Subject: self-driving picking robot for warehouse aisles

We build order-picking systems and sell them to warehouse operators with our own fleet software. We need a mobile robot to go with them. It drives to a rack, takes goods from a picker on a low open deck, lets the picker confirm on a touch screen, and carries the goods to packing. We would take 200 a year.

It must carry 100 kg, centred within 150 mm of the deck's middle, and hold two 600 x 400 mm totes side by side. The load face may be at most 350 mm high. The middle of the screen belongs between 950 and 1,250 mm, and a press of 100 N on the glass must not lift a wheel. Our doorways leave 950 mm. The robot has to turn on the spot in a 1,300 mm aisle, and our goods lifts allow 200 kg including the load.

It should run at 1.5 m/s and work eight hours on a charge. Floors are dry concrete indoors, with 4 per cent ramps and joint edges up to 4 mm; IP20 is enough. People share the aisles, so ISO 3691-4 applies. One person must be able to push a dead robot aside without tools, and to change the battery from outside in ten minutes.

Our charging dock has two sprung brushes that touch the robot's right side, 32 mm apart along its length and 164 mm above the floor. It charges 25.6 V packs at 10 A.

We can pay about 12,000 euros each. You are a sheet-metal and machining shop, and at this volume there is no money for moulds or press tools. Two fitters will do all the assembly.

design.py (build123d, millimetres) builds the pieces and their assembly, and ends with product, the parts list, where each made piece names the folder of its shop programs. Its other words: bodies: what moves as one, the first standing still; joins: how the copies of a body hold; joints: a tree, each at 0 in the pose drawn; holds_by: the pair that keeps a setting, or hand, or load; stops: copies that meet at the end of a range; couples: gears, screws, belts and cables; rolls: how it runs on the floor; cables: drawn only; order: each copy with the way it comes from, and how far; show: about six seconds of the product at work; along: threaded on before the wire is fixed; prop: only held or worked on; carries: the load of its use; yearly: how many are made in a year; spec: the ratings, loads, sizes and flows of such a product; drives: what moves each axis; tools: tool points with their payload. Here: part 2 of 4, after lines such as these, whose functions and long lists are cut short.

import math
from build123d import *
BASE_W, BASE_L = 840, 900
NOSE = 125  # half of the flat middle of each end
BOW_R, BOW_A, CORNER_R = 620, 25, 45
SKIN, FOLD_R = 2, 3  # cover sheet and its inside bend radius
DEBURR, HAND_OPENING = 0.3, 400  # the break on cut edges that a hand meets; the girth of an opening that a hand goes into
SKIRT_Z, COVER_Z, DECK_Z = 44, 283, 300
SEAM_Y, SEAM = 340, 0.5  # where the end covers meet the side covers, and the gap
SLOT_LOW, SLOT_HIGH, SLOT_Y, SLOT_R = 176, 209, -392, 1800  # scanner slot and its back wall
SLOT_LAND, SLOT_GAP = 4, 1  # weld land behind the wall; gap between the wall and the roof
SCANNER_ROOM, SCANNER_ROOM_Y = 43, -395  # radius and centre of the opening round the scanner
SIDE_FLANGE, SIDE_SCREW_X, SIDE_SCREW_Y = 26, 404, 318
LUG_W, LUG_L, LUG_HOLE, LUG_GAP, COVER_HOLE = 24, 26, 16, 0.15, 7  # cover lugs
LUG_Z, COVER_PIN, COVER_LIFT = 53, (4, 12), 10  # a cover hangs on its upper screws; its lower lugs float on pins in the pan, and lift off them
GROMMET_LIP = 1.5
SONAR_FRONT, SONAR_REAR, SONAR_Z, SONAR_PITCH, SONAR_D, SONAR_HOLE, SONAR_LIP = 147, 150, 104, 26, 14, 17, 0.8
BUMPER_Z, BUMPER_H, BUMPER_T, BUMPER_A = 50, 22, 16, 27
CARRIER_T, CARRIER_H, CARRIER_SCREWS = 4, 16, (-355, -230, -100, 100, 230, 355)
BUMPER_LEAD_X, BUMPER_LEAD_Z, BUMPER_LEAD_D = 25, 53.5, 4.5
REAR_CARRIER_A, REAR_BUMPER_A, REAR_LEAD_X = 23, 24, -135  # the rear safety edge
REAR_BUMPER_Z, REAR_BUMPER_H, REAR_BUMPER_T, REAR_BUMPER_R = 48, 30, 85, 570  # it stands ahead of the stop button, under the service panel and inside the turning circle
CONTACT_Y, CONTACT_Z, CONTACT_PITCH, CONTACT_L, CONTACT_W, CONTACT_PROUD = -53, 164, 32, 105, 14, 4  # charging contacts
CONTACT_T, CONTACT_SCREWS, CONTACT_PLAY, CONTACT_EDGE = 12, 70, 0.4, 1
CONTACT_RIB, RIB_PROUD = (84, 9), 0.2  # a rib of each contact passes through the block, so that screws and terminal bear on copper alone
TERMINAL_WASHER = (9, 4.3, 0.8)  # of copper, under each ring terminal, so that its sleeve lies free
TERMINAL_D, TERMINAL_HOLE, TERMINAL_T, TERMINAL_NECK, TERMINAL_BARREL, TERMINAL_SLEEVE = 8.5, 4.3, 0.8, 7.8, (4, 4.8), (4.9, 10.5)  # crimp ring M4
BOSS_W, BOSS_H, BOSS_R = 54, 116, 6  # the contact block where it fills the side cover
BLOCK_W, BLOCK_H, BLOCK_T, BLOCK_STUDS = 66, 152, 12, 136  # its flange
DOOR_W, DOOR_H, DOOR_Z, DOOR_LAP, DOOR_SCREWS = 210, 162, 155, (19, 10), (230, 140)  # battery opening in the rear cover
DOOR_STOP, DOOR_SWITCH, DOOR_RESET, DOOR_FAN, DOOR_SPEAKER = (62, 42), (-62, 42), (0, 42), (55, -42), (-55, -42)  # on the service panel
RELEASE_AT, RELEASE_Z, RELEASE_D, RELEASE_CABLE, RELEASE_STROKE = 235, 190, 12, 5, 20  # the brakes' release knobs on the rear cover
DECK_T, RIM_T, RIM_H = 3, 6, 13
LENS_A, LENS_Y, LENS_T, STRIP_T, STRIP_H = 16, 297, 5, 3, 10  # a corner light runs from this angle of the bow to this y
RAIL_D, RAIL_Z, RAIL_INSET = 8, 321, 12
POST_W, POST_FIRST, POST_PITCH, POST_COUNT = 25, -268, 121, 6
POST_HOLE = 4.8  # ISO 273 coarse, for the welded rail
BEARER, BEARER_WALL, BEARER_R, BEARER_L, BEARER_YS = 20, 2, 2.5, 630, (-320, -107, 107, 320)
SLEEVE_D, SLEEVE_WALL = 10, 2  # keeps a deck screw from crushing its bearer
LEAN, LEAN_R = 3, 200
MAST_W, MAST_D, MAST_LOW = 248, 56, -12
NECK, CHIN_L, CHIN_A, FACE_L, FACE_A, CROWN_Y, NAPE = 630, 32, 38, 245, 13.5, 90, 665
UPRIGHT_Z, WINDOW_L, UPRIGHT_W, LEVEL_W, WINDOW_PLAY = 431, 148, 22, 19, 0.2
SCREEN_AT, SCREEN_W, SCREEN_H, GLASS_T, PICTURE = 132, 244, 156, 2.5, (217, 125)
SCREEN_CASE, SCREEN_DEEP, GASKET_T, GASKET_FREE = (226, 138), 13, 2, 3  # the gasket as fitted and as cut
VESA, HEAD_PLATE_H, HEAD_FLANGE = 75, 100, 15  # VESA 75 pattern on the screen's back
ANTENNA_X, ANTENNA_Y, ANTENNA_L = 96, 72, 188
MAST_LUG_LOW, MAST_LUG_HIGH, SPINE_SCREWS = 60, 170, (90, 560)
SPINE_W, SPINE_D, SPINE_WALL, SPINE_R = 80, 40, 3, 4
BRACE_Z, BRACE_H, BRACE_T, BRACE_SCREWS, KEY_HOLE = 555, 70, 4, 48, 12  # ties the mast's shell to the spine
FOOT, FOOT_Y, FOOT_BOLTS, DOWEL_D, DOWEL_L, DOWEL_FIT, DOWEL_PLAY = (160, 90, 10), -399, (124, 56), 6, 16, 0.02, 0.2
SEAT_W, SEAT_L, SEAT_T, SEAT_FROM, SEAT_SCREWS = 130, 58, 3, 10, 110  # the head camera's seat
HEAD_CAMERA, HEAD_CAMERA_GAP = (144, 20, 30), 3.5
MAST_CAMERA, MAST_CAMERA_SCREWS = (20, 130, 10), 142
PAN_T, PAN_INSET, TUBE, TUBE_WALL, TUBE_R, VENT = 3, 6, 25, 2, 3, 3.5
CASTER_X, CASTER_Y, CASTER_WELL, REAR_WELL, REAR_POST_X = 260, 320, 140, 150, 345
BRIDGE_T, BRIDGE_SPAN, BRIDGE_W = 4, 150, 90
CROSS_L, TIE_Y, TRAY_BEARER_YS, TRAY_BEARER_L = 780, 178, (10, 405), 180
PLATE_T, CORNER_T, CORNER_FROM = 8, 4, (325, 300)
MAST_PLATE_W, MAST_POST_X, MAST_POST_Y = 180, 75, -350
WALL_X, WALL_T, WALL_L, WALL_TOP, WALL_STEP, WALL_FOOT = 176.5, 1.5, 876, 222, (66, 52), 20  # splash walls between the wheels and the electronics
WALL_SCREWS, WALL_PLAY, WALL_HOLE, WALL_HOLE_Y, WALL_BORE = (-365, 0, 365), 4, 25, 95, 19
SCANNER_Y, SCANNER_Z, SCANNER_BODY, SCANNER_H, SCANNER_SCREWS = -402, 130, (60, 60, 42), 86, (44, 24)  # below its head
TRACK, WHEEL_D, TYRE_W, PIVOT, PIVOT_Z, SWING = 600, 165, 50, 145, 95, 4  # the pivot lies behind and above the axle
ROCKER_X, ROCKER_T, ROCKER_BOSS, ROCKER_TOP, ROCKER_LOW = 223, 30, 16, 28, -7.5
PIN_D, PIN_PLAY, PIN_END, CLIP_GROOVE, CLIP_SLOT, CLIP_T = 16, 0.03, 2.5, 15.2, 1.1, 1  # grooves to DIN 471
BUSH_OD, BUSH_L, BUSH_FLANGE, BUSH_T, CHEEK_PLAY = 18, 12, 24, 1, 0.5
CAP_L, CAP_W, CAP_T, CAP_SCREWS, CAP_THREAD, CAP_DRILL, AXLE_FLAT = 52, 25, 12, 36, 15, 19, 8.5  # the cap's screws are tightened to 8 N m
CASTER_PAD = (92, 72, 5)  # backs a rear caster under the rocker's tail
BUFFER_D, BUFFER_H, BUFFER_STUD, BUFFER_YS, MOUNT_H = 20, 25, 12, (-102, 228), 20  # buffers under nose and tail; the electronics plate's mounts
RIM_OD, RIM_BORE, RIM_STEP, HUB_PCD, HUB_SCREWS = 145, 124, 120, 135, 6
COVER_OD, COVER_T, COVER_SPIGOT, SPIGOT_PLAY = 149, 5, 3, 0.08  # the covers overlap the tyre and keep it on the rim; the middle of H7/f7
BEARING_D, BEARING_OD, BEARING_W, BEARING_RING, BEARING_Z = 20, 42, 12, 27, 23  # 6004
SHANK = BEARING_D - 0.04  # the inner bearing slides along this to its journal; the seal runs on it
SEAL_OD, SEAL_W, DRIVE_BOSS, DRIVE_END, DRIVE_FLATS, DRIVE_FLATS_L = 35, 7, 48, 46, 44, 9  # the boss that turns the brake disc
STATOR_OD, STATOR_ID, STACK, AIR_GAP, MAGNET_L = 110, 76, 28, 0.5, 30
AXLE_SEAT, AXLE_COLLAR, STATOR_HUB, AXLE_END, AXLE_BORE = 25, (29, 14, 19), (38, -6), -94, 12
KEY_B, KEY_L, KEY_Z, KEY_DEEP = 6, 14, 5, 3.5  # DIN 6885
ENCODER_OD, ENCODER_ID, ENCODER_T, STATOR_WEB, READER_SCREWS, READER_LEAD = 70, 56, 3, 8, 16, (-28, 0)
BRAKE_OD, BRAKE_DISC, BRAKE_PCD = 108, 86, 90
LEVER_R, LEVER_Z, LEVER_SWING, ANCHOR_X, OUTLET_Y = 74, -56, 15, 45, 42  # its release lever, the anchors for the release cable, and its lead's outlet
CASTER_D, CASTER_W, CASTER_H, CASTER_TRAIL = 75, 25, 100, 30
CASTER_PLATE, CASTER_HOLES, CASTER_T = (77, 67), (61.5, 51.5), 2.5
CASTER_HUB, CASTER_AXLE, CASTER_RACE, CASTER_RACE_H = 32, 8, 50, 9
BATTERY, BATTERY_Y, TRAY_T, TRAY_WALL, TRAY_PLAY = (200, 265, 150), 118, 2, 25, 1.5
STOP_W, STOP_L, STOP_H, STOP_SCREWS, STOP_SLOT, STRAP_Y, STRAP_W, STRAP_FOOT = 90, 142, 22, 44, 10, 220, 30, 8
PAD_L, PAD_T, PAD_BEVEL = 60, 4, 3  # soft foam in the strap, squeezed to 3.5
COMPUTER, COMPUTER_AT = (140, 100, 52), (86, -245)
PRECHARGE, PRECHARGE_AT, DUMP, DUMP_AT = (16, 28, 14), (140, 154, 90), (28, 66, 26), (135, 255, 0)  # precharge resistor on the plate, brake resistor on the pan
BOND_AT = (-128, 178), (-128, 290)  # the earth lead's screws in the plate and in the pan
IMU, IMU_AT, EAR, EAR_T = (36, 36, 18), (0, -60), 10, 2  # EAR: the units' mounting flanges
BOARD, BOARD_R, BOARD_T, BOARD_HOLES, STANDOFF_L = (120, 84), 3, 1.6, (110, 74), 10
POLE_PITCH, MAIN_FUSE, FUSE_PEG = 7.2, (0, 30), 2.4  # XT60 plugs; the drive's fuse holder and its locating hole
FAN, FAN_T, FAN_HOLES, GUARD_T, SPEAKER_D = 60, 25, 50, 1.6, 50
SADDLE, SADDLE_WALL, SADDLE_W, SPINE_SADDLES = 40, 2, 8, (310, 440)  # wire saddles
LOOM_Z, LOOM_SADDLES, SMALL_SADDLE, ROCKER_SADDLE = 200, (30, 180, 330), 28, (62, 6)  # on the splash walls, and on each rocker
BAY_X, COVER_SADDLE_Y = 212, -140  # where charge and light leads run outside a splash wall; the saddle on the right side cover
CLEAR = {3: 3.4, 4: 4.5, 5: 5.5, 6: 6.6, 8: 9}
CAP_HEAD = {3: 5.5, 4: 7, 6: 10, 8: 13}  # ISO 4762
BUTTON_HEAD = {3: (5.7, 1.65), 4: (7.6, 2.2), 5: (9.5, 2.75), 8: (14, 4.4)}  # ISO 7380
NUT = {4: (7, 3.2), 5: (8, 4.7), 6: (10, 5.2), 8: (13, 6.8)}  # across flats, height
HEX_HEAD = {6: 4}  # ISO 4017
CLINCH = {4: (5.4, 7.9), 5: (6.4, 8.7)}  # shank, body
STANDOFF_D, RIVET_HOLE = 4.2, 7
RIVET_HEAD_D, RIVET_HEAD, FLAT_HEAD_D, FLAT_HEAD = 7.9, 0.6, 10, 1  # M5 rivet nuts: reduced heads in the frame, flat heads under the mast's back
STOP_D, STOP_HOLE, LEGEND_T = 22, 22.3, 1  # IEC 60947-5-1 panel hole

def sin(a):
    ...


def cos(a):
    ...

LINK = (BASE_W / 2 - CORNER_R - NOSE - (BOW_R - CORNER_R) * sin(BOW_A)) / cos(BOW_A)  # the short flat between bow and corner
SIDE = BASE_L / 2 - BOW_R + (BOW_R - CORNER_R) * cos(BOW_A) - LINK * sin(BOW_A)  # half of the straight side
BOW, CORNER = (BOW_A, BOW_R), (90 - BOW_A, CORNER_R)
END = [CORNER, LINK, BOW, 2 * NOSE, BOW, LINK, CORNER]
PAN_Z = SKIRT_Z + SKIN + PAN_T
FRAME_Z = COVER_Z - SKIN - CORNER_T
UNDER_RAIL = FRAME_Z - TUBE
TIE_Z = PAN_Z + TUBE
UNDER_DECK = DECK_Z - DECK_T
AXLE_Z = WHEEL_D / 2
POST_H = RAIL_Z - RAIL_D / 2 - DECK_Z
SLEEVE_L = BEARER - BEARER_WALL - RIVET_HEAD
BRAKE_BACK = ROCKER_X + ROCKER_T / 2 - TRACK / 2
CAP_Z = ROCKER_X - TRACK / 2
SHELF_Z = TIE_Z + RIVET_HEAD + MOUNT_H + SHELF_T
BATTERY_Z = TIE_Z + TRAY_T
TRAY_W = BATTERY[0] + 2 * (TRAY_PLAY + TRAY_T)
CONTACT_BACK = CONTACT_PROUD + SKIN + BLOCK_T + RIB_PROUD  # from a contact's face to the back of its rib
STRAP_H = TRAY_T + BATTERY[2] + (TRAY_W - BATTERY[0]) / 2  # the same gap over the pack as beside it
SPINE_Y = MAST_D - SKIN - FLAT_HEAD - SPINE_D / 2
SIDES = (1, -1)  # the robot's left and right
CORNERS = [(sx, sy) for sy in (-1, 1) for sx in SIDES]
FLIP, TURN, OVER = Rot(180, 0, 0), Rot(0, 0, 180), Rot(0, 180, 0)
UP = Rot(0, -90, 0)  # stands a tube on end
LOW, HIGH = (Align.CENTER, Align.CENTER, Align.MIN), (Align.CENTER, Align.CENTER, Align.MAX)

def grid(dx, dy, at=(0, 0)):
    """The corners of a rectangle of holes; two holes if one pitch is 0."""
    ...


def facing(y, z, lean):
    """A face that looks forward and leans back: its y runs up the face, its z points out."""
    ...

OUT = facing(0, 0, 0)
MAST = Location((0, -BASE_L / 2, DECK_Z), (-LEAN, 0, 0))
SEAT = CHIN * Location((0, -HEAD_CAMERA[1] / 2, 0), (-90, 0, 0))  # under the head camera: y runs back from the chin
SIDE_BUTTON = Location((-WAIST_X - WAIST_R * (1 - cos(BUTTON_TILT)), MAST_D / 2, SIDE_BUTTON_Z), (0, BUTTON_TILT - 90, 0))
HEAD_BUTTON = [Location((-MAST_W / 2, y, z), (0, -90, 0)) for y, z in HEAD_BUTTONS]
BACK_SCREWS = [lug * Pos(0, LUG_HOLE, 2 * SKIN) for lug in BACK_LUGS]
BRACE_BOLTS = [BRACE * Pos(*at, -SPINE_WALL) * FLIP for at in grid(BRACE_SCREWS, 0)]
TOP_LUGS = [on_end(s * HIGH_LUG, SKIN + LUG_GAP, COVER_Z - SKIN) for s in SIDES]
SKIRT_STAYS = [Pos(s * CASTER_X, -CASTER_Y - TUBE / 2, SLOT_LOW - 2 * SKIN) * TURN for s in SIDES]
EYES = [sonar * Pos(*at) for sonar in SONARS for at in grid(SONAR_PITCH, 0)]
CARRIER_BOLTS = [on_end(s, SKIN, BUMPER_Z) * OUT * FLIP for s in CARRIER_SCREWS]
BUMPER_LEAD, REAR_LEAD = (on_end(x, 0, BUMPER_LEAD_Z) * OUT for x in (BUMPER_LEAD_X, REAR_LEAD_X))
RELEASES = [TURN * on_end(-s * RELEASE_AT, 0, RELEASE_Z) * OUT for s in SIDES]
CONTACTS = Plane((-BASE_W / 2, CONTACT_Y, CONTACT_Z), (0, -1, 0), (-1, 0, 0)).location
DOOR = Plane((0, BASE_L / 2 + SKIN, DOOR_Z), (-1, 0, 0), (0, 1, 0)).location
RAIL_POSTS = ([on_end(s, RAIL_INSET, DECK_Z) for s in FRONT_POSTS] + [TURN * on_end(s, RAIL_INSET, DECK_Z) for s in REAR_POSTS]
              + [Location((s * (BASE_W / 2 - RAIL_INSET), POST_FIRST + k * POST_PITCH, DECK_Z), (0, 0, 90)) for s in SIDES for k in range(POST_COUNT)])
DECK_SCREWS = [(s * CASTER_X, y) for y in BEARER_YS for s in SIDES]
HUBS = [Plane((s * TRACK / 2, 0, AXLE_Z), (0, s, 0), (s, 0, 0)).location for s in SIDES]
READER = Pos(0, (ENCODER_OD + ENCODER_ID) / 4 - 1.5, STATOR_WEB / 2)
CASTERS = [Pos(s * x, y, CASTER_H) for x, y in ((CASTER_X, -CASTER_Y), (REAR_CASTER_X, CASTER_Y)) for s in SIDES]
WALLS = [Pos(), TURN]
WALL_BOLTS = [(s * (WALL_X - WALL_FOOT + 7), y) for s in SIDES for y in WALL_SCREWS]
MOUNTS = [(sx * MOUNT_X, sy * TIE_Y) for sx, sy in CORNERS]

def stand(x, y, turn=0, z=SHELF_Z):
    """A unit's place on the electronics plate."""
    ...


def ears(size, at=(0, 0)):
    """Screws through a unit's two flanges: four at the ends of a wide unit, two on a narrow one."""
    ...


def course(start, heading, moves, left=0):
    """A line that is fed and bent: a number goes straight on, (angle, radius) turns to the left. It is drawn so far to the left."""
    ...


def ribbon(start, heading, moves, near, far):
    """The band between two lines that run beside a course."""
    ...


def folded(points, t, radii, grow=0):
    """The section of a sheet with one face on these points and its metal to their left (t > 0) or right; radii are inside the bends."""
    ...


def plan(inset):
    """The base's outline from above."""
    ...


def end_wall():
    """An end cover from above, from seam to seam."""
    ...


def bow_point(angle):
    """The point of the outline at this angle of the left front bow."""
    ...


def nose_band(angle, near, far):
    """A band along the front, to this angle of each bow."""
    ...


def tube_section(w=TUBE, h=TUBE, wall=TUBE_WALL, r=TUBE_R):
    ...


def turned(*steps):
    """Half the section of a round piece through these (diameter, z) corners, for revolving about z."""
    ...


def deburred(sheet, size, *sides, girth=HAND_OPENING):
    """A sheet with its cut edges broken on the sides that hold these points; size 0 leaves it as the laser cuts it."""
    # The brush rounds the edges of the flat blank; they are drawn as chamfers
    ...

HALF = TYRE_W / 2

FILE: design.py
def make_front_skirt(deburr=DEBURR):
    with BuildPart() as skirt:
        extrude(Plane.XY.offset(SKIRT_Z) * end_wall(), SLOT_LOW - SKIRT_Z, dir=(0, 0, 1))
        for places, d in ((EYES[:4], SONAR_HOLE), (CARRIER_BOLTS, CLEAR[4]), ([BUMPER_LEAD], BUMPER_LEAD_D)):
            with Locations(*places):
                Cylinder(d / 2, 4 * SKIN, mode=Mode.SUBTRACT)
    return deburred(skirt.part, deburr, (0, -BASE_L / 2, SONAR_Z), (0, SKIN - BASE_L / 2, SONAR_Z))


def make_slot_plate():
    """Floor or roof of the scanner slot."""
    with BuildPart() as plate:
        with BuildSketch():
            add(plan(SKIN))
            with Locations((0, -SEAM_Y)):
                Rectangle(BASE_W, BASE_L, align=(Align.CENTER, Align.MAX), mode=Mode.INTERSECT)
            with Locations((0, SLOT_Y + SLOT_R)):
                Circle(SLOT_R - SKIN - SLOT_LAND, mode=Mode.SUBTRACT)
            with Locations((0, SCANNER_ROOM_Y + SCANNER_ROOM)):
                SlotCenterToCenter(2 * SCANNER_ROOM, 2 * SCANNER_ROOM, rotation=90, mode=Mode.SUBTRACT)
            for x, y in ((MAST_POST_X, MAST_POST_Y), (CASTER_X, -CASTER_Y)):  # tongues that lead a knock into the frame's posts
                with Locations(*grid(2 * x, 0, (0, SLOT_Y))):
                    Rectangle(TUBE, y - TUBE / 2 - SEAM - SLOT_Y, align=(Align.CENTER, Align.MIN))
            with Locations(*[tuple((stay * Pos(0, LUG_HOLE)).position)[:2] for stay in SKIRT_STAYS]):
                Circle(COVER_HOLE / 2, mode=Mode.SUBTRACT)  # in the floor for a screw, in the roof for its key
        extrude(amount=SKIN)
    return plate.part


def make_slot_wall():
    first, last = (math.degrees(math.asin(x / SLOT_R)) for x in (SCANNER_ROOM + SEAM, BASE_W / 2 - SEAM))
    start = (SLOT_R * sin(first), SLOT_Y + SLOT_R * (1 - cos(first)))
    with BuildPart() as wall:
        extrude(ribbon(start, first, [(last - first, SLOT_R)], 0, SKIN), (SLOT_HIGH - SLOT_LOW - SLOT_GAP) / 2, both=True)
    return wall.part


def make_left_side_cover(deburr=DEBURR):
    x, inner = BASE_W / 2, BASE_W / 2 - SIDE_FLANGE
    with BuildPart() as cover:
        extrude(Plane.XZ * folded([(x, SKIRT_Z), (x, COVER_Z), (inner, COVER_Z)], SKIN, (SKIN,)), SEAM_Y - SEAM, both=True)
        with Locations(*[(SIDE_SCREW_X, s * SIDE_SCREW_Y, COVER_Z) for s in SIDES]):
            Hole(COVER_HOLE / 2, SKIN)
    return deburred(cover.part, deburr, (x, 0, COVER_Z / 2), (x - SKIN, 0, COVER_Z / 2))


def make_right_side_cover(deburr=DEBURR):
    with BuildPart() as cover:
        add(mirror(make_left_side_cover(deburr), Plane.YZ, mode=Mode.PRIVATE))
        with BuildSketch(CONTACTS):
            RectangleRounded(BOSS_W + 0.6, BOSS_H + 0.6, BOSS_R + 0.3)
            with Locations(*grid(0, BLOCK_STUDS)):
                Circle(4 / 2)  # flush clinch studs
        extrude(amount=-SKIN, mode=Mode.SUBTRACT)
    return cover.part


def make_rear_cover(deburr=DEBURR):
    with BuildPart() as cover:
        extrude(Pos(0, 0, SKIRT_Z) * TURN * end_wall(), COVER_Z - SKIRT_Z, dir=(0, 0, 1))
        with BuildSketch(DOOR):
            RectangleRounded(DOOR_W, DOOR_H, 5)
            with Locations(*grid(*DOOR_SCREWS)):
                Circle(CLINCH[5][0] / 2)
        extrude(amount=-3 * SKIN, mode=Mode.SUBTRACT)
        for places, d in ((EYES[4:], SONAR_HOLE), ([TURN * bolt for bolt in CARRIER_BOLTS], CLEAR[4]), ([TURN * REAR_LEAD], BUMPER_LEAD_D), (RELEASES, RELEASE_D + 0.2)):
            with Locations(*places):
                Cylinder(d / 2, 4 * SKIN, mode=Mode.SUBTRACT)
    return deburred(cover.part, deburr, (0, BASE_L / 2, FRAME_Z), (0, BASE_L / 2 - SKIN, FRAME_Z))


def make_service_panel():
    with BuildPart() as panel:
        with BuildSketch():
            RectangleRounded(DOOR_W + 2 * DOOR_LAP[0], DOOR_H + 2 * DOOR_LAP[1], 8)
            for places, d in ((grid(*DOOR_SCREWS), CLEAR[6]), ((DOOR_STOP, DOOR_SWITCH, DOOR_RESET), STOP_HOLE), (grid(FAN_HOLES, FAN_HOLES, DOOR_FAN), CLEAR[4])):
                with Locations(*places):
                    Circle(d / 2, mode=Mode.SUBTRACT)
            for (x, y), d, rows in ((DOOR_FAN, FAN - 6, 3), (DOOR_SPEAKER, SPEAKER_D - 12, 2)):  # grilles
                for k in range(-rows, rows + 1):
                    with Locations((x, y + 7 * k)):
                        SlotOverall(round(math.sqrt(d**2 - (14 * k) ** 2)), 4, mode=Mode.SUBTRACT)
        extrude(amount=-SKIN)
    return panel.part


def edge_carrier(angle, lead_at):
    with BuildPart() as carrier:
        extrude(Plane.XY.offset(BUMPER_Z) * nose_band(angle, 0, -CARRIER_T), CARRIER_H / 2, both=True)
        for places, d in ((CARRIER_BOLTS, 4), ([lead_at], BUMPER_LEAD_D)):
            with Locations(*places):
                Cylinder(d / 2, 4 * CARRIER_T, mode=Mode.SUBTRACT)
    return carrier.part


def make_bumper_carrier():
    return edge_carrier(BOW_A, BUMPER_LEAD)


def make_rear_bumper_carrier():
    return edge_carrier(REAR_CARRIER_A, REAR_LEAD)


def make_contact_block():
    with BuildPart() as block:
        with BuildSketch():
            RectangleRounded(BOSS_W, BOSS_H, BOSS_R)
        extrude(amount=-SKIN)
        with BuildSketch(Plane.XY.offset(-SKIN)):
            RectangleRounded(BLOCK_W, BLOCK_H, BOSS_R)
        extrude(amount=-BLOCK_T)
        with BuildSketch():
            with Locations(*grid(CONTACT_PITCH, 0)):
                SlotOverall(CONTACT_L + CONTACT_PLAY, CONTACT_W + CONTACT_PLAY, rotation=90)
        extrude(amount=CONTACT_PROUD - CONTACT_T, mode=Mode.SUBTRACT)
        with BuildSketch():
            with Locations(*grid(CONTACT_PITCH, 0)):
                SlotOverall(CONTACT_RIB[0] + CONTACT_PLAY, CONTACT_RIB[1] + CONTACT_PLAY, rotation=90)
        extrude(amount=-SKIN - BLOCK_T, mode=Mode.SUBTRACT)
        with Locations(*grid(0, BLOCK_STUDS)):
            Hole(CLEAR[5] / 2)
    return block.part


CONTACT_THREAD, CONTACT_DRILL = 13, 15
CONTACT_HOLES = [*grid(0, CONTACT_SCREWS), (0, 0)]  # the middle one takes the terminal


def make_charging_contact():
    with BuildPart() as contact:
        with BuildSketch():
            SlotOverall(*CONTACT_RIB, rotation=90)
        extrude(amount=CONTACT_T - CONTACT_BACK)
        with BuildSketch(Plane.XY.offset(-CONTACT_BACK)):
            SlotOverall(CONTACT_L, CONTACT_W, rotation=90)
        extrude(amount=CONTACT_T)
        chamfer(contact.faces().sort_by(Axis.Z)[0].edges(), CONTACT_EDGE)  # the dock's brushes ride up this
        with Locations(*CONTACT_HOLES):
            Hole(4 / 2, CONTACT_THREAD)  # M4
            Hole(3.3 / 2, CONTACT_DRILL)
    return contact.part


def window(width):
    with BuildPart() as pane:
        with BuildSketch():
            SlotOverall(WINDOW_L - 2 * WINDOW_PLAY, width - 2 * WINDOW_PLAY)
        extrude(amount=-SKIN)
    return pane.part


def make_upright_window():
    return window(UPRIGHT_W)


def make_level_window():
    return window(LEVEL_W)


def make_screen_gasket():
    with BuildPart() as gasket:
        with BuildSketch():
            RectangleRounded(SCREEN_W - 2, SCREEN_H - 2, 3)
            RectangleRounded(SCREEN_CASE[0] + 1, SCREEN_CASE[1] + 1, 4, mode=Mode.SUBTRACT)
        extrude(amount=GASKET_FREE)
    return gasket.part


# ---- Deck
REAR_RIM = [LENS_Y + SIDE, *END, SIDE + LENS_Y]
FRONT_RIM = [(LENS_A, BOW_R)]
LENS = [(BOW_A - LENS_A, BOW_R), LINK, CORNER, SIDE - LENS_Y]
RAIL = [BOW, LINK, CORNER, 2 * SIDE, *END, 2 * SIDE, CORNER, LINK, BOW]


def make_deck(deburr=DEBURR):
    with BuildPart() as deck:
        with BuildSketch():
            add(plan(0))
            with Locations((0, -BASE_L / 2)):
                RectangleRounded(2 * NOSE, 2 * (MAST_D + 1), 1, mode=Mode.SUBTRACT)  # round the mast
            with Locations(*[tuple(post.position)[:2] for post in RAIL_POSTS]):
                Circle(POST_HOLE / 2, mode=Mode.SUBTRACT)
            with Locations(*DECK_SCREWS):
                Circle(12 / 2, mode=Mode.SUBTRACT)  # the screws' heads lie sunk in the deck
        extrude(amount=-DECK_T)
    return deburred(deck.part, deburr, (0, 0, 0), girth=0)  # the screws' wells too; the rims cover its lower edge


def make_deck_bearer():
    with BuildPart() as bearer:
        extrude(Plane.YZ * tube_section(BEARER, BEARER, BEARER_WALL, BEARER_R), BEARER_L / 2, both=True)
        with Locations(*grid(2 * CASTER_X, 0)):
            Hole(CLEAR[6] / 2)
            Cylinder(SLEEVE_D / 2 + 0.1, BEARER, align=HIGH, mode=Mode.SUBTRACT)
    return bearer.part


def make_deck_sleeve():
    with BuildPart() as sleeve:
        Cylinder(SLEEVE_D / 2, SLEEVE_L, align=LOW)
        Hole(SLEEVE_D / 2 - SLEEVE_WALL)
    return sleeve.part


def make_rear_rim():
    with BuildPart() as rim:
        extrude(ribbon((BASE_W / 2, -LENS_Y), 90, REAR_RIM, 0, RIM_T), RIM_H / 2, both=True)
    return rim.part


def make_front_rim():
    with BuildPart() as rim:
        extrude(ribbon((NOSE, -BASE_L / 2), 0, FRONT_RIM, 0, RIM_T), RIM_H / 2, both=True)
    return rim.part


def make_corner_lens():
    with BuildPart() as lens:
        extrude(ribbon(bow_point(LENS_A + 0.05), LENS_A + 0.05, [(LENS[0][0] - 0.05, BOW_R), *LENS[1:-1], LENS[-1] - SEAM], 0, LENS_T), RIM_H / 2, both=True)
    return lens.part


def make_rail():
    edges, start, _ = course((NOSE, -BASE_L / 2), 0, RAIL, RAIL_INSET)
    with BuildPart() as rail:
        with BuildSketch(Plane(start, z_dir=(1, 0, 0))):
            Circle(RAIL_D / 2)
        sweep(path=Wire(edges))
    return rail.part


POST_THREAD, POST_DRILL = 11, 14


def make_rail_post():
    with BuildPart() as post:
        Box(POST_W, RAIL_D, POST_H, align=LOW)
        with Locations(FLIP):
            Hole(4 / 2, POST_THREAD)  # M4
            Hole(3.3 / 2, POST_DRILL)
    return post.part


# ---- Mast
SPINE_FOOT = (UNDER_RAIL + FOOT[2] - DECK_Z + SPINE_Y * sin(LEAN)) / cos(LEAN)
SEAT_UNDER = SEAT * Pos(0, 0, -SEAT_T)
SPINE_TOP = SEAT_UNDER.position.Z + (SPINE_Y - SEAT_UNDER.position.Y) * math.tan(math.radians(CHIN_A))
SEAT_BOLTS = grid(SEAT_SCREWS, 0, (0, HEAD_CAMERA_GAP + HEAD_CAMERA[2] / 2 + 2))


def make_spine():
    with BuildPart() as spine:
        extrude(Plane.XY.offset(SPINE_FOOT - SPINE_D) * tube_section(SPINE_W, SPINE_D, SPINE_WALL, SPINE_R), SPINE_TOP - SPINE_FOOT + 2 * SPINE_D)
        split(bisect_by=Plane(Location((0, 0, SPINE_FOOT), (LEAN, 0, 0))))
        split(bisect_by=Plane(Location((0, 0, SPINE_TOP), (CHIN_A, 0, 0))), keep=Keep.BOTTOM)
        with Locations(*[facing(SPINE_D / 2, z, 0) * OVER for z in SPINE_SCREWS]):
            Hole(RIVET_HOLE / 2, 2 * SPINE_WALL)
        with Locations(*[facing(-SPINE_D / 2, z, 0) for _, z in grid(0, MAST_CAMERA_SCREWS, (0, UPRIGHT_Z))]):
            Hole(3 / 2, 2 * SPINE_WALL)  # M3 for the camera
        for face, d in ((Pos(), COVER_HOLE), (OVER, KEY_HOLE)):  # the brace's screws, and the way to them
            with Locations(*[facing(0, BRACE_Z, 0) * face * Pos(*at, SPINE_D / 2) for at in grid(BRACE_SCREWS, 0)]):
                Hole(d / 2, 2 * SPINE_WALL)
    return spine.part


def make_mast_foot():
    with BuildPart() as foot:
        with BuildSketch():
            RectangleRounded(*FOOT[:2], 6)
        extrude(amount=FOOT[2])
        with Locations(*grid(*FOOT_BOLTS)):
            Hole(CLEAR[8] / 2)
        with Locations(*grid(FOOT_BOLTS[0], 0)):
            Hole((DOWEL_D + DOWEL_PLAY) / 2)
    return foot.part


def make_camera_seat():
    with BuildPart() as seat:
        with BuildSketch():
            with Locations((0, SEAT_FROM + SEAT_L / 2)):
                RectangleRounded(SEAT_W, SEAT_L, 4)
            with Locations(*SEAT_BOLTS):
                Circle(CLEAR[4] / 2, mode=Mode.SUBTRACT)
        extrude(amount=-SEAT_T)
    return seat.part


# ---- Boards
def bare_board():
    with BuildPart() as board:
        with BuildSketch():
            RectangleRounded(*BOARD, BOARD_R)
            with Locations(*grid(*BOARD_HOLES)):
                Circle(3.2 / 2, mode=Mode.SUBTRACT)
        extrude(amount=BOARD_T)
    return board.part


def make_power_board():
    with BuildPart() as board:
        add(bare_board())
        with Locations(MAIN_FUSE):
            Hole(FUSE_PEG / 2)
    return board.part


def make_controller_board():
    return bare_board()


# ---- Bought: screws and small parts
def hexagon(flats, z0, z1):
    with BuildPart() as prism:
        with BuildSketch(Plane.XY.offset(z0)):
            RegularPolygon(flats / 2, 6, major_radius=False)
        extrude(amount=z1 - z0)
    return prism.part


def ring(outer, inner, z0, z1):
    with BuildPart() as sleeve:
        revolve(turned((inner, z0), (outer, z0), (outer, z1), (inner, z1)), Axis.Z)
    return sleeve.part


def shank(d, length):
    return [(0, -length), (0.8 * d, -length), (d, 0.1 * d - length), (d, 0)]


def make_cap_screw(d, length):
    with BuildPart() as screw:
        revolve(turned(*shank(d, length), (CAP_HEAD[d], 0), (CAP_HEAD[d], 0.9 * d), (0.9 * CAP_HEAD[d], d), (0, d)), Axis.Z)
        add(hexagon(0.8 * d, 0.45 * d, d), mode=Mode.SUBTRACT)
    return screw.part


def make_button_screw(d, length):
    head, high = BUTTON_HEAD[d]
    with BuildPart() as screw:
        revolve(turned(*shank(d, length), (head, 0), (head, 0.15 * high), (0.9 * head, 0.4 * high), (0.42 * head, high), (0, high)), Axis.Z)
        add(hexagon(0.6 * d, 0.3 * high, high), mode=Mode.SUBTRACT)
    return screw.part


def make_hex_screw(d, length):
    with BuildPart() as screw:
        revolve(turned(*shank(d, length), (0, 0)), Axis.Z)
        add(hexagon(NUT[d][0], 0, HEX_HEAD[d]))
    return screw.part


def make_nut(d, collar=0):
    flats, high = NUT[d]
    with BuildPart() as nut:
        add(hexagon(flats, 0, high))
        if collar:
            Cylinder(0.46 * flats, high + collar, align=LOW)
        Hole(d / 2)
    return nut.part


def make_panel_nut(d, flats, high):
    with BuildPart() as nut:
        add(hexagon(flats, -high, 0))
        Hole(d / 2)
    return nut.part


def make_clinch_nut(d):
    with BuildPart() as nut:
        revolve(turned((d, -0.9), (CLINCH[d][0], -0.9), (CLINCH[d][0], 0), (CLINCH[d][1], 0), (CLINCH[d][1], 2), (d, 2)), Axis.Z)
    return nut.part


def make_rivet_nut(head_d=RIVET_HEAD_D, head=RIVET_HEAD):
    with BuildPart() as nut:
        revolve(turned((5, -11.9), (RIVET_HOLE, -11.9), (RIVET_HOLE, 0), (head_d, 0), (head_d, head), (5.6, head), (5.6, -6.4), (5, -6.4)), Axis.Z)
    return nut.part


def make_pin(d, z0, z1):
    with BuildPart() as pin:
        revolve(turned((0, z0), (0.8 * d, z0), (d, z0 + 0.1 * d), (d, z1 - 0.1 * d), (0.8 * d, z1), (0, z1)), Axis.Z)
    return pin.part


def make_set_screw():
    with BuildPart() as screw:
        add(make_pin(4, -10, 0))
        add(hexagon(2, -2.5, 0), mode=Mode.SUBTRACT)
    return screw.part


def make_key():
    with BuildPart() as key:
        with BuildSketch():
            SlotOverall(KEY_L, KEY_B, rotation=90)
        extrude(amount=KEY_B)
    return key.part


def make_circlip():
    with BuildPart() as clip:
        with BuildSketch():
            with Locations((0, 0.4)):
                Circle(CLIP_GROOVE / 2 + 1.8)
            with Locations(*grid(6.6, 0, (0, -CLIP_GROOVE / 2 - 1))):
                Circle(1.7)
                Circle(0.85, mode=Mode.SUBTRACT)
            Circle(CLIP_GROOVE / 2, mode=Mode.SUBTRACT)
            Rectangle(3.3, PIN_D, align=(Align.CENTER, Align.MAX), mode=Mode.SUBTRACT)
        extrude(amount=CLIP_T)
    return clip.part


def make_pivot_bush():
    d = BUSH_OD + 0.04  # tight in H7
    with BuildPart() as bush:
        revolve(turned((PIN_D, BUSH_T - BUSH_L), (d, BUSH_T - BUSH_L), (d, 0), (BUSH_FLANGE, 0), (BUSH_FLANGE, BUSH_T), (PIN_D, BUSH_T)), Axis.Z)
    return bush.part


def make_buffer(high=BUFFER_H):
    with BuildPart() as buffer:
        revolve(turned(*shank(5, BUFFER_STUD), (BUFFER_D, 0), (BUFFER_D, high), (0, high)), Axis.Z)
    return buffer.part


def make_rubber_mount():
    with BuildPart() as mount:
        add(make_buffer(MOUNT_H))
        with Locations((0, 0, MOUNT_H)):
            Hole(5 / 2, 9)
    return mount.part


def make_cable_bush(hole, length, *cables):
    """A rubber sleeve that is squeezed between a hole and its cables, each a diameter and a place."""
    d = hole + 0.2 * (hole - sum(size for size, _ in cables))
    with BuildPart() as bush:
        revolve(turned((0, -length), (d, -length), (d, 0), (hole + 3, 0), (hole + 3, 1.5), (0, 1.5)), Axis.Z)
        for size, x in cables:
            with Locations((x, 0)):
                Hole(size / 2)
    return bush.part


def make_grommet(hole, bore, sheet):
    lip, top = hole + 2 * GROMMET_LIP, sheet + GROMMET_LIP
    with BuildPart() as grommet:
        revolve(turned((bore, -GROMMET_LIP), (lip, -GROMMET_LIP), (lip, 0), (hole, 0), (hole, sheet), (lip, sheet), (lip, top), (bore, top)), Axis.Z)
    return grommet.part


def make_cover_pin():
    # Its head's ribs and the undercut that the pan's metal flows into aren't drawn
    d, length = COVER_PIN
    with BuildPart() as pin:
        revolve(turned((0, 0), (d, 0), (d, length - 2), (d / 2, length), (0, length)), Axis.Z)
    return pin.part


def make_thumb_screw():
    with BuildPart() as screw:
        revolve(turned(*shank(5, 10), (10, 0), (10, 7.5), (20, 7.5), (20, 11.5), (0, 11.5)), Axis.Z)  # DIN 464
    return screw.part


def make_wire_saddle(size=SADDLE):
    # Drawn shut, without the latch that opens it
    with BuildPart() as saddle:
        with BuildSketch(Plane.XZ):
            with Locations((0, size / 2)):
                RectangleRounded(size, size, SADDLE_WALL + 1)
                RectangleRounded(size - 2 * SADDLE_WALL, size - 2 * SADDLE_WALL, 1, mode=Mode.SUBTRACT)
        extrude(amount=SADDLE_W / 2, both=True)
        Box(size / 2, size / 2, SADDLE_WALL, align=LOW)  # adhesive foot
    return saddle.part


def make_ring_terminal():
    with BuildPart() as terminal:
        with BuildSketch():
            Circle(TERMINAL_D / 2)
            with Locations((TERMINAL_NECK / 2 - 0.1, 0)):
                Rectangle(TERMINAL_NECK - 0.2, 0.85 * TERMINAL_BARREL[0])
            Circle(TERMINAL_HOLE / 2, mode=Mode.SUBTRACT)
        extrude(amount=TERMINAL_T)
        with BuildSketch(Plane.YZ.offset(TERMINAL_NECK - 0.8)):
            with Locations((0, TERMINAL_BARREL[0] / 2)):
                Circle(TERMINAL_BARREL[0] / 2)
                Circle(TERMINAL_BARREL[0] / 2 - TERMINAL_T, mode=Mode.SUBTRACT)
        extrude(amount=TERMINAL_BARREL[1])
    return terminal.part


def make_terminal_sleeve():
    with BuildPart() as sleeve:
        with BuildSketch(Plane.YZ.offset(TERMINAL_NECK)):
            with Locations((0, TERMINAL_BARREL[0] / 2)):
                Circle(TERMINAL_SLEEVE[0] / 2)
                Circle(TERMINAL_BARREL[0] / 2 + 0.03, mode=Mode.SUBTRACT)
        extrude(amount=TERMINAL_SLEEVE[1])
        fillet(sleeve.edges().filter_by(GeomType.CIRCLE).group_by(Axis.X)[-1].sort_by(SortBy.RADIUS)[-1], 0.2)
    return sleeve.part


def make_battery_pad():
    with BuildPart() as pad:
        Box(PAD_L, STRAP_W, PAD_T, align=LOW)
        chamfer(pad.edges().filter_by(Axis.X).group_by(Axis.Z)[-1], PAD_BEVEL)
    return pad.part


def make_tyre():
    with BuildPart() as tyre:
        add(ring(WHEEL_D, RIM_OD + 0.1, -HALF, HALF))
        fillet(tyre.edges().filter_by(GeomType.CIRCLE).group_by(SortBy.RADIUS)[-1], 5)
    return tyre.part

def make_stator():
    hub, low = STATOR_HUB
    with BuildPart() as stator:
        add(ring(STATOR_OD, STATOR_ID, -STACK / 2, STACK / 2))
        with PolarLocations(STATOR_OD / 2, 27):  # slot openings
            Box(4, 2.5, STACK, mode=Mode.SUBTRACT)
        add(ring(STATOR_OD - 6, STATOR_ID + 4, -STACK / 2 - 5, STACK / 2 + 5))  # end windings
        add(ring(STATOR_ID, hub, -STATOR_WEB / 2, STATOR_WEB / 2))
        add(ring(hub, AXLE_SEAT, low, AXLE_COLLAR[1]))
        with Locations((0, -hub / 2 - 5, low - 2)):  # terminal block for phases and Hall sensors
            Box(20, 10, 8)
        Box(KEY_B, AXLE_SEAT / 2 + 2.8, 2 * STACK, align=(Align.CENTER, Align.MAX, Align.CENTER), mode=Mode.SUBTRACT)
        with Locations(*[READER * Pos(*at) for at in grid(READER_SCREWS, 0)]):
            Hole(3 / 2, STATOR_WEB)
        with Locations(READER_LEAD):
            Hole(6 / 2)  # for the encoder's lead
    return stator.part


def make_magnet_ring():
    with BuildPart() as rotor:
        add(ring(RIM_BORE - 0.06, STATOR_OD + 2 * AIR_GAP, -MAGNET_L / 2, MAGNET_L / 2))
        with PolarLocations(STATOR_OD / 2 + AIR_GAP, 30):  # gaps between the magnets
            Box(6, 1.2, MAGNET_L, mode=Mode.SUBTRACT)
    return rotor.part


def make_encoder_reader():
    with BuildPart() as reader:
        Box(READER_SCREWS + 7, 8, 3, align=LOW)
        Box(9, 8, HALF - COVER_SPIGOT - ENCODER_T - 0.8 - STATOR_WEB / 2, align=LOW)
        with Locations(*grid(READER_SCREWS, 0)):
            Hole(CLEAR[3] / 2)
    return reader.part


def make_shaft_seal():
    d = SEAL_OD + 0.25  # its rubber skin is oversize
    with BuildPart() as seal:
        revolve(turned((d, 0), (d, SEAL_W), (31, SEAL_W), (31, 2), (24, 2), (24.5, 6.5), (23, 6.5), (SHANK, 5), (23, 2), (23, 0)), Axis.Z)
    return seal.part


DISC_Z, DISC_T = -DRIVE_END + 3, 5  # the brake's friction disc; the brake is drawn open


def make_brake_body():
    with BuildPart() as brake:
        add(ring(BRAKE_OD, BEARING_D + 6, BRAKE_BACK, -DRIVE_END - 1))  # coil
        add(ring(BRAKE_OD - 2, DRIVE_BOSS + 4, -DRIVE_END - 1, DISC_Z - 0.1))  # armature
        add(ring(BRAKE_OD, DRIVE_BOSS + 4, DISC_Z + DISC_T + 0.1, DISC_Z + DISC_T + 3))  # flange
        with Locations((0, 0, DISC_Z + DISC_T / 2)):
            with PolarLocations(BRAKE_OD / 2 - 6, 3, 90):
                Cylinder(4, DISC_T + 1)
        with Locations((0, OUTLET_Y, BRAKE_BACK)):  # lead outlet
            Box(10, 8, 6, align=HIGH)
        with Locations(*[(s * ANCHOR_X, LEVER_R + 6, LEVER_Z) for s in SIDES]):  # an anchor on each side: the lever opens it either way
            Box(4, LEVER_R - BRAKE_OD / 4 + 8, 12, align=(Align.CENTER, Align.MAX, Align.CENTER))
        with Locations(Pos(0, LEVER_R, LEVER_Z) * UP):
            Cylinder(RELEASE_CABLE / 2 + 0.5, BRAKE_OD, mode=Mode.SUBTRACT)
        with Locations(*[Pos(x, y, BRAKE_BACK) * FLIP for x, y in grid(BRAKE_PCD, 0)]):
            Hole(6 / 2, 12)
    return brake.part


def make_brake_lever():
    """It turns a cam ring inside the brake, which draws the armature off the disc."""
    with BuildPart() as lever:
        with BuildSketch(Plane.XY.offset(LEVER_Z)):
            add(ribbon((BRAKE_OD / 2 * sin(20), BRAKE_OD / 2 * cos(20)), 160, [(40, BRAKE_OD / 2)], -0.05, -4))
            with Locations((0, BRAKE_OD / 2 + 2)):
                Rectangle(12, LEVER_R - BRAKE_OD / 2 + 4, align=(Align.CENTER, Align.MIN))
        extrude(amount=2, both=True)
    return lever.part


def make_release_mount():
    with BuildPart() as mount:
        revolve(turned((RELEASE_CABLE, -45), (7, -45), (7, -38), (9, -38), (9, -14), (RELEASE_D, -14), (RELEASE_D, 0), (18, 0), (18, 4), (6.1, 4), (6.1, -30), (RELEASE_CABLE, -30)), Axis.Z)
    return mount.part


def make_release_knob():
    with BuildPart() as knob:
        revolve(turned((0, -28), (6, -28), (6, 4), (12, 4), (12, 14), (0, 14)), Axis.Z)
        with BuildSketch(Plane.XY.offset(14)):
            SlotOverall(44, 12)
        extrude(amount=8)
    return knob.part


def make_brake_disc():
    with BuildPart() as disc:
        with BuildSketch(Plane.XY.offset(DISC_Z)):
            Circle(BRAKE_DISC / 2)
            with BuildSketch(mode=Mode.SUBTRACT):
                Circle(DRIVE_BOSS / 2 + 0.1)
                Rectangle(2 * DRIVE_BOSS, DRIVE_FLATS + 0.2, mode=Mode.INTERSECT)
        extrude(amount=DISC_T)
    return disc.part


# ---- Bought: casters
CASTER_WHEEL = Location((-CASTER_TRAIL, 0, CASTER_D / 2 - CASTER_H), (90, 0, 0))


def make_caster_plate():
    floor = -2 * CASTER_T - CASTER_RACE_H - 0.2
    with BuildPart() as plate:
        with BuildSketch():
            RectangleRounded(*CASTER_PLATE, 6)
            with Locations(*grid(*CASTER_HOLES)):
                Circle(8.2 / 2, mode=Mode.SUBTRACT)
        extrude(amount=-CASTER_T)
        revolve(turned((0, -CASTER_T), (36, -CASTER_T), (46, -CASTER_T - 4.3), (10, -CASTER_T - 4.3), (10, floor), (15, floor), (10, floor - 2.4), (0, floor - 2.4)), Axis.Z)  # upper race and king pin
    return plate.part


def make_caster_fork():
    top, axle = -CASTER_T - CASTER_RACE_H, CASTER_D / 2 - CASTER_H
    with BuildPart() as fork:
        with BuildSketch(Plane.YZ):
            with Locations((0, top - CASTER_H)):
                RectangleRounded(CASTER_HUB + 2 * CASTER_T, 2 * CASTER_H, 2.5 * CASTER_T)
                RectangleRounded(CASTER_HUB, 2 * CASTER_H - 2 * CASTER_T, 1.5 * CASTER_T, mode=Mode.SUBTRACT)
        extrude(amount=CASTER_D, both=True)
        with BuildSketch(Plane.XZ):
            Polygon((-CASTER_RACE / 2, top), (-CASTER_TRAIL - 10, axle), (-CASTER_TRAIL + 7, axle - 7), (CASTER_RACE / 2, top - CASTER_RACE_H), (CASTER_RACE / 2, top), align=None)
            with Locations((-CASTER_TRAIL, axle)):
                Circle(1.3 * CASTER_AXLE)
        extrude(amount=CASTER_D, both=True, mode=Mode.INTERSECT)
        with Locations((0, 0, top)):
            Cone(CASTER_RACE / 2, 0.46 * CASTER_RACE, CASTER_RACE_H / 2, align=LOW)  # lower race
            Cylinder(5.1, 3 * CASTER_RACE_H, mode=Mode.SUBTRACT)
        with Locations(CASTER_WHEEL):
            Cylinder(CASTER_AXLE / 2, CASTER_HUB + 2 * CASTER_T)
        for face in (Pos(), FLIP):
            add(CASTER_WHEEL * face * hexagon(NUT[8][0], CASTER_HUB / 2 + CASTER_T, CASTER_HUB / 2 + CASTER_T + 5))
    return fork.part


def make_caster_wheel():
    with BuildPart() as wheel:
        with Locations(CASTER_WHEEL):
            Cylinder(CASTER_D / 2, CASTER_W)
        fillet(wheel.edges().filter_by(GeomType.CIRCLE), 4)
        with Locations(*[CASTER_WHEEL * Pos(0, 0, s * CASTER_W / 2) for s in SIDES]):
            Cylinder(CASTER_D / 3, 0.6 * CASTER_W, mode=Mode.SUBTRACT)
        with Locations(CASTER_WHEEL):
            Cylinder(9, CASTER_HUB - 0.4)
            Cylinder(CASTER_AXLE / 2 + 0.1, 2 * CASTER_HUB, mode=Mode.SUBTRACT)
    return wheel.part


PLUG_H = 10  # how far a plug stands out of its unit
COMPUTER_PORTS = {name: (60 - 15 * k, COMPUTER[1] / 2 + PLUG_H, 22) for k, name in enumerate(("antenna 1", "screen", "head camera", "power", "scanner", "controller", "mast camera", "safety", "antenna 2"))}
DRIVE_PORTS = {**{name: (56 - 14 * k, 38) for k, name in enumerate(("motor 1", "encoder 1", "brake 1", "resistor", "plus", "minus", "motor 2", "encoder 2", "brake 2"))},
               **{name: (14 * k - 56, -38) for k, name in enumerate(("enable", "speed", "bus", "logic"))}}
SAFETY_PORTS = {name: (16 * (k % 3 - 1), 18 * (k // 3) - 36) for k, name in enumerate((
    "stop 1", "scanner", "status", "reset 1", "bumper 1", "speed", "supply", "bumper 2", "enable", "stop 2", "mirror 1", "coil 1", "reset 2", "mirror 2", "coil 2"))}
CONTACTOR_PORTS = {"out": (-12, -8), "in": (12, -8), "coil": (8, 14), "mirror": (-8, 14)}
CONVERTER_PORTS = {"in": (14, -22), "out": (-14, -22), "second": (0, -22)}
RESISTOR_PORTS = {"one": (0, -8), "other": (0, 8)}
BATTERY_PORTS = {"plus": (-62, 118), "minus": (-82, 118), "charge": (-42, 118), "bus": (80, 118)}


def unit(size, ports=(), fins=0):
    """A boxed unit on two flanges, with its sockets on top."""
    wide = size[0] > size[1]
    with BuildPart() as box:
        Box(*size, align=LOW)
        fillet(box.edges().filter_by(Axis.Z), 3)
        Box(size[0] + (2 * EAR if wide else -6), size[1] + (-6 if wide else 2 * EAR), EAR_T, align=LOW)
        with Locations(*ears(size)):
            Hole(CLEAR[4] / 2)
        if fins:
            with Locations((0, 0, size[2])):
                with GridLocations(8, 0, int(size[0] / 8) - 1, 1):
                    Box(4, fins, 12, mode=Mode.SUBTRACT)
        for x, y in ports:
            with Locations((x, y, size[2])):
                Box(11, 9, PLUG_H, align=LOW)
    return box.part


def make_computer():
    with BuildPart() as computer:
        add(unit(COMPUTER, fins=COMPUTER[1]))
        with Locations(*COMPUTER_PORTS.values()):
            Box(12, PLUG_H, 8, align=(Align.CENTER, Align.MAX, Align.CENTER))
    return computer.part


def make_battery():
    with BuildPart() as battery:
        Box(*BATTERY, align=LOW)
        fillet(battery.edges(), 3)
        with Locations(*[(x, BATTERY[1] / 2, z) for x, z in BATTERY_PORTS.values()]):
            Box(16, 2 * PLUG_H, 16)
        with Locations((0, BATTERY[1] / 2, BATTERY[2] / 2)):  # pull handle
            Box(110, 60, 12)
            with Locations((0, 10)):
                Box(90, 20, 12, mode=Mode.SUBTRACT)
    return battery.part


SCANNER_PORTS = {"data": (18, 22), "power": (0, 28), "safety": (-18, 22)}


def make_scanner():
    with BuildPart() as scanner:
        Box(*SCANNER_BODY, align=LOW)
        fillet(scanner.edges().filter_by(Axis.Z), 5)
        d, z = SCANNER_BODY[0], SCANNER_BODY[2]
        revolve(turned((0, z), (d, z), (d, z + 4), (d - 6, SCANNER_H - 3), (d - 12, SCANNER_H), (0, SCANNER_H)), Axis.Z)
        with Locations(*[facing(SCANNER_BODY[1] / 2, z, 0) * Pos(x, 0) for x, z in SCANNER_PORTS.values()]):
            Cylinder(6, 2 * PLUG_H)
        with Locations(*[Pos(*at) * FLIP for at in grid(*SCANNER_SCREWS)]):
            Hole(4 / 2, 8)
    return scanner.part


def make_sonar():
    with BuildPart() as sonar:
        with Locations((0, 0, -10)):
            Box(SONAR_PITCH + 20, 22, 6, align=HIGH)
            with Locations(*grid(SONAR_PITCH, 0)):
                Cylinder(SONAR_D / 2, 9.5, align=LOW)
        with Locations(*grid(SONAR_PITCH, 0)):
            Hole(SONAR_D / 2 - 1.5, 2)
    return sonar.part


def make_sonar_sleeve():
    bore = SONAR_D - 0.6  # it grips the transducer
    with BuildPart() as sleeve:
        revolve(turned((bore, SONAR_LIP), (SONAR_HOLE, SONAR_LIP), (SONAR_HOLE + 2 * SONAR_LIP, 0), (SONAR_HOLE, 0), (SONAR_HOLE, -SKIN), (SONAR_HOLE + 5, -SKIN), (SONAR_HOLE + 5, -10), (bore, -10)), Axis.Z)
    return sleeve.part


def make_safety_edge(angle, carrier):
    with BuildPart() as edge:
        extrude(nose_band(angle, 0, -BUMPER_T), BUMPER_H / 2, both=True)
        fillet(edge.edges().filter_by(lambda e: e.length > NOSE), 2)
        extrude(nose_band(carrier + 0.2, 1, -CARRIER_T), CARRIER_H / 2, both=True, mode=Mode.SUBTRACT)
    return edge.part


def make_rear_safety_edge():
    with BuildPart() as edge:
        with BuildSketch(Plane.XY.offset(REAR_BUMPER_Z)):
            add(nose_band(REAR_BUMPER_A, 0, -REAR_BUMPER_T))
            Circle(REAR_BUMPER_R, mode=Mode.INTERSECT)
        extrude(amount=REAR_BUMPER_H / 2, both=True)
        fillet(edge.edges().filter_by(Axis.Z, reverse=True), 2)
        extrude(Plane.XY.offset(BUMPER_Z) * nose_band(REAR_CARRIER_A + 0.2, 1, -CARRIER_T), CARRIER_H / 2, both=True, mode=Mode.SUBTRACT)
    return edge.part


def make_led_strip():
    with BuildPart() as strip:
        extrude(ribbon(bow_point(LENS_A + 1), LENS_A + 1, [(LENS[0][0] - 1, BOW_R), *LENS[1:-1], LENS[-1] - 8], LENS_T, LENS_T + STRIP_T), STRIP_H / 2, both=True)
    return strip.part


def make_screen():
    with BuildPart() as screen:
        with BuildSketch(Plane.XY.offset(GASKET_T)):
            RectangleRounded(SCREEN_W, SCREEN_H, 3)
        extrude(amount=GLASS_T)
        with BuildSketch(Plane.XY.offset(GASKET_T)):
            RectangleRounded(*SCREEN_CASE, 4)
        extrude(amount=-SCREEN_DEEP - GASKET_T)
        with Locations((0, 0, GASKET_T + GLASS_T)):
            Box(PICTURE[0] + 2.4, PICTURE[1] + 2.4, 1.5, align=HIGH, mode=Mode.SUBTRACT)
        with Locations(*[Pos(*at, -SCREEN_DEEP) * FLIP for at in grid(VESA, VESA)]):
            Hole(4 / 2, 8)
    return screen.part


def make_screen_display():
    with BuildPart() as display:
        with Locations((0, 0, GASKET_T + GLASS_T)):
            Box(*PICTURE, 1.5, align=HIGH)
    return display.part


def make_head_camera():
    wide, high, deep = HEAD_CAMERA
    with BuildPart() as camera:
        with BuildSketch(Plane.XZ.offset(-HEAD_CAMERA_GAP)):
            with Locations((0, high / 2)):
                RectangleRounded(wide, high, 6)
        extrude(amount=-deep)
        with Locations(*[facing(HEAD_CAMERA_GAP, high / 2, 0) * Pos(x, 0) for x in (-40, 0, 40)]):
            Hole(5, 1.5)  # projector and two lenses
        with Locations(*[Pos(*at) * FLIP for at in SEAT_BOLTS]):
            Hole(4 / 2, 9)
    return camera.part


def make_mast_camera():
    wide, long, deep = MAST_CAMERA
    with BuildPart() as camera:
        with BuildSketch():
            RectangleRounded(wide, long, 4)
        extrude(amount=deep)
        Box(wide / 2, MAST_CAMERA_SCREWS + 8, EAR_T, align=LOW)
        with Locations(*grid(0, MAST_CAMERA_SCREWS)):
            Hole(CLEAR[3] / 2)
        with Locations(*[(0, y, deep) for y in (-35, 0, 35)]):
            Hole(4, 1)
    return camera.part


def make_antenna():
    with BuildPart() as antenna:
        revolve(turned((0, -12), (8, -12), (8, 0), (13, 0), (13, 4), (11, 5), (11, 40), (10, 42), (7, ANTENNA_L - 2), (4, ANTENNA_L), (0, ANTENNA_L)), Axis.Z)
    return antenna.part


def make_button_body(size):
    barrel, head, deep = size
    with BuildPart() as body:
        revolve(turned((0, -deep), (barrel - 3, -deep), (barrel - 3, -deep / 2), (barrel, -deep / 2), (barrel, 0), (head, 0), (head, 1), (head - 3, 2), (0.75 * barrel, 2), (0.75 * barrel, -4), (0, -4)), Axis.Z)
    return body.part


def make_button_cap(size):
    with BuildPart() as cap:
        with Locations((0, 0, -4)):
            Cylinder(0.37 * size[0], 6.3, align=LOW)
    return cap.part


def make_stop_body():
    with BuildPart() as body:
        revolve(turned((0, -13), (STOP_D, -13), (STOP_D, 0), (29.5, 0), (29.5, 10), (27.5, 11), (18.4, 11), (18.4, 5), (0, 5)), Axis.Z)
    return body.part


def make_stop_head():
    with BuildPart() as head:
        with Locations((0, 0, 20)):
            Cylinder(20, 19, align=LOW)
        fillet(head.edges().group_by(Axis.Z)[-1], 9)
        with Locations((0, 0, 5)):
            Cylinder(9, 16, align=LOW)
    return head.part


def make_stop_contacts():
    with BuildPart() as contacts:
        with Locations((0, 0, -13)):
            Box(29.5, 29.5, 6, align=HIGH)
            Box(38, 20, 34, align=HIGH)
    return contacts.part


def make_switch_knob():
    with BuildPart() as knob:
        with BuildSketch():
            RectangleRounded(48, 48, 4)
        extrude(amount=4)
        Cylinder(15, 12, align=LOW)
        with BuildSketch():
            SlotOverall(42, 10, rotation=90)
        extrude(amount=26)
        Cylinder(STOP_D / 2, 13, align=HIGH)
    return knob.part


def make_switch_body():
    with BuildPart() as body:
        with BuildSketch(Plane.XY.offset(-13)):
            RectangleRounded(46, 52, 4)
        extrude(amount=-46)
    return body.part


def make_fan_frame():
    with BuildPart() as frame:
        with BuildSketch():
            RectangleRounded(FAN, FAN, 4)
            Circle(FAN / 2 - 1.5, mode=Mode.SUBTRACT)
            with Locations(*grid(FAN_HOLES, FAN_HOLES)):
                Circle(4.3 / 2, mode=Mode.SUBTRACT)
        extrude(amount=FAN_T)
        Cylinder(15, 3, align=LOW)
        with PolarLocations(21, 3):
            Box(16, 3, 3, align=LOW)
    return frame.part


def make_fan_rotor():
    with BuildPart() as rotor:
        with Locations((0, 0, 3)):
            Cylinder(15.5, FAN_T - 4, align=LOW)
        with Locations((0, 0, 14)):
            with PolarLocations(19.5, 7):
                Box(14, 18, 1.2, rotation=(50, 0, 0))
    return rotor.part


def make_fan_guard():
    with BuildPart() as guard:
        with BuildSketch():
            for r in (26, 19, 12):
                Circle(r + GUARD_T / 2)
                Circle(r - GUARD_T / 2, mode=Mode.SUBTRACT)
            for angle in (45, -45):
                Rectangle(FAN_HOLES / cos(45), GUARD_T, rotation=angle)
            with Locations(*grid(FAN_HOLES, FAN_HOLES)):
                Circle(CLEAR[4] / 2 + GUARD_T)
                Circle(CLEAR[4] / 2, mode=Mode.SUBTRACT)
        extrude(amount=GUARD_T)
    return guard.part


def make_speaker():
    with BuildPart() as speaker:
        revolve(turned((SPEAKER_D, 0), (SPEAKER_D, 3), (28, 9), (28, 16), (0, 16), (0, 6), (14, 6), (SPEAKER_D - 8, 0)), Axis.Z)
    return speaker.part


def make_carton(size, handle=None):
    with BuildPart() as carton:
        Box(*size, align=(Align.CENTER, Align.MIN, Align.MIN))
        if handle:
            radius, rise, width = handle
            add(facing(size[1] / 2, size[2] + rise - radius, 0) * ring(2 * radius, 2 * radius - 6, -width / 2, width / 2))
    return carton.part


# ---- Assembly
ALONG = Rot(0, 0, 90)
TRAIL = Rot(0, 0, -90)  # the casters trail behind
SCANNER = Pos(0, SCANNER_Y, SCANNER_Z)
FOOT_AT = Pos(0, FOOT_Y, UNDER_RAIL)
RIM_AT = Pos(0, 0, UNDER_DECK - RIM_H / 2)
FAN_AT = DOOR * Pos(*DOOR_FAN, -SKIN) * FLIP
BIG_BUTTONS = [MAST * SIDE_BUTTON * Pos(0, 0, 0.1), DOOR * Pos(*DOOR_RESET)]
SMALL_BUTTONS = [MAST * button for button in HEAD_BUTTON]
SWITCH = DOOR * Pos(*DOOR_SWITCH)
CONTACT_BARS = [CONTACTS * Pos(*at, CONTACT_PROUD - CONTACT_BACK) * FLIP for at in grid(CONTACT_PITCH, 0)]
CONTACT_BOLTS = [bar * Pos(*at) for bar in CONTACT_BARS for at in grid(0, CONTACT_SCREWS)]
CAPS = [hub * Pos(0, -AXLE_FLAT, CAP_Z) * OUT for hub in HUBS]
TERMINALS = [bar * TRAIL * Pos(0, 0, TERMINAL_WASHER[2]) for bar in CONTACT_BARS]
BONDS = [stand(*at, turn, z + TERMINAL_WASHER[2]) for at, turn, z in zip(BOND_AT, (90, -90), (SHELF_Z, PAN_Z))]
DUMP_ON_PAN = stand(*DUMP_AT, PAN_Z)
SADDLES = ([MAST * Location((s * SPINE_W / 2, MAST_D / 2, z), (90, s * 90, 0)) for z in SPINE_SADDLES for s in SIDES]
           + [Pos(s * (MAST_PLATE_W / 2 + SADDLE / 2 + 1), -CASTER_Y, UNDER_RAIL) * FLIP for s in SIDES]
           + [wall * Location((WALL_X - WALL_T, y, LOOM_Z), (0, -90, 0)) for wall, s in zip(WALLS, SIDES) for y in (s * along for along in LOOM_SADDLES)]
           + [Location((s * CASTER_X, -TIE_Y - TUBE / 2, LOOM_Z), (90, 0, 90)) for s in SIDES]
           + [Location((SKIN - BASE_W / 2, COVER_SADDLE_Y, LOOM_Z), (0, 90, 0))])
ROCKER_SADDLES = [Location((s * (ROCKER_X - ROCKER_T / 2), ROCKER_SADDLE[0], AXLE_Z + ROCKER_SADDLE[1]), (0, -s * 90, 0)) for s in SIDES]
WALL_GROMMETS = [wall * Pos(WALL_X, y, LOOM_Z) * UP for wall in WALLS for _, y in grid(0, 2 * WALL_HOLE_Y)]
CASTER_NUTS = ([caster * Pos(*at, BRIDGE_T) for caster in CASTERS[:2] for at in grid(*CASTER_HOLES)]
               + [caster * Pos(s * CASTER_HOLES[0] / 2, y, CASTER_PAD[2]) for s, caster in zip(SIDES, CASTERS[2:]) for _, y in grid(0, CASTER_HOLES[1])])
PADS = [Pos(0, STRAP_Y, TIE_Z + STRAP_H) * OVER, *[Location((s * TRAY_W / 2, STRAP_Y, BATTERY_Z + BATTERY[2] / 2), (0, -s * 90, 0)) for s in SIDES]]
COVER_SCREWS = {  # the sheets between a head and its clinch nut, and the heads' places
    "front": (SKIN + CORNER_T, [lug * Pos(0, LUG_HOLE, SKIN) for lug in TOP_LUGS]),
    "rear high": (SKIN + CORNER_T, [TURN * lug * Pos(0, LUG_HOLE, SKIN) for lug in TOP_LUGS[::-1]]),
    "side high": (SKIN + CORNER_T, [Pos(sx * SIDE_SCREW_X, sy * SIDE_SCREW_Y, COVER_Z) for sx, sy in CORNERS]),
    "stays": (2 * SKIN, [stay * Pos(0, LUG_HOLE, 2 * SKIN) for stay in SKIRT_STAYS]),
    "mast": (2 * SKIN, [MAST * screw for screw in BACK_SCREWS]),
    "door": (2 * SKIN, [DOOR * Pos(*at) for at in grid(*DOOR_SCREWS)]),
    "brace": (SPINE_WALL + BRACE_T, [MAST * bolt for bolt in BRACE_BOLTS]),
    "walls": (WALL_T + PAN_T, [Pos(*at, PAN_Z + WALL_T) for at in WALL_BOLTS]),
    "mounts": (None, [Pos(*at, SHELF_Z) for at in MOUNTS]),
}
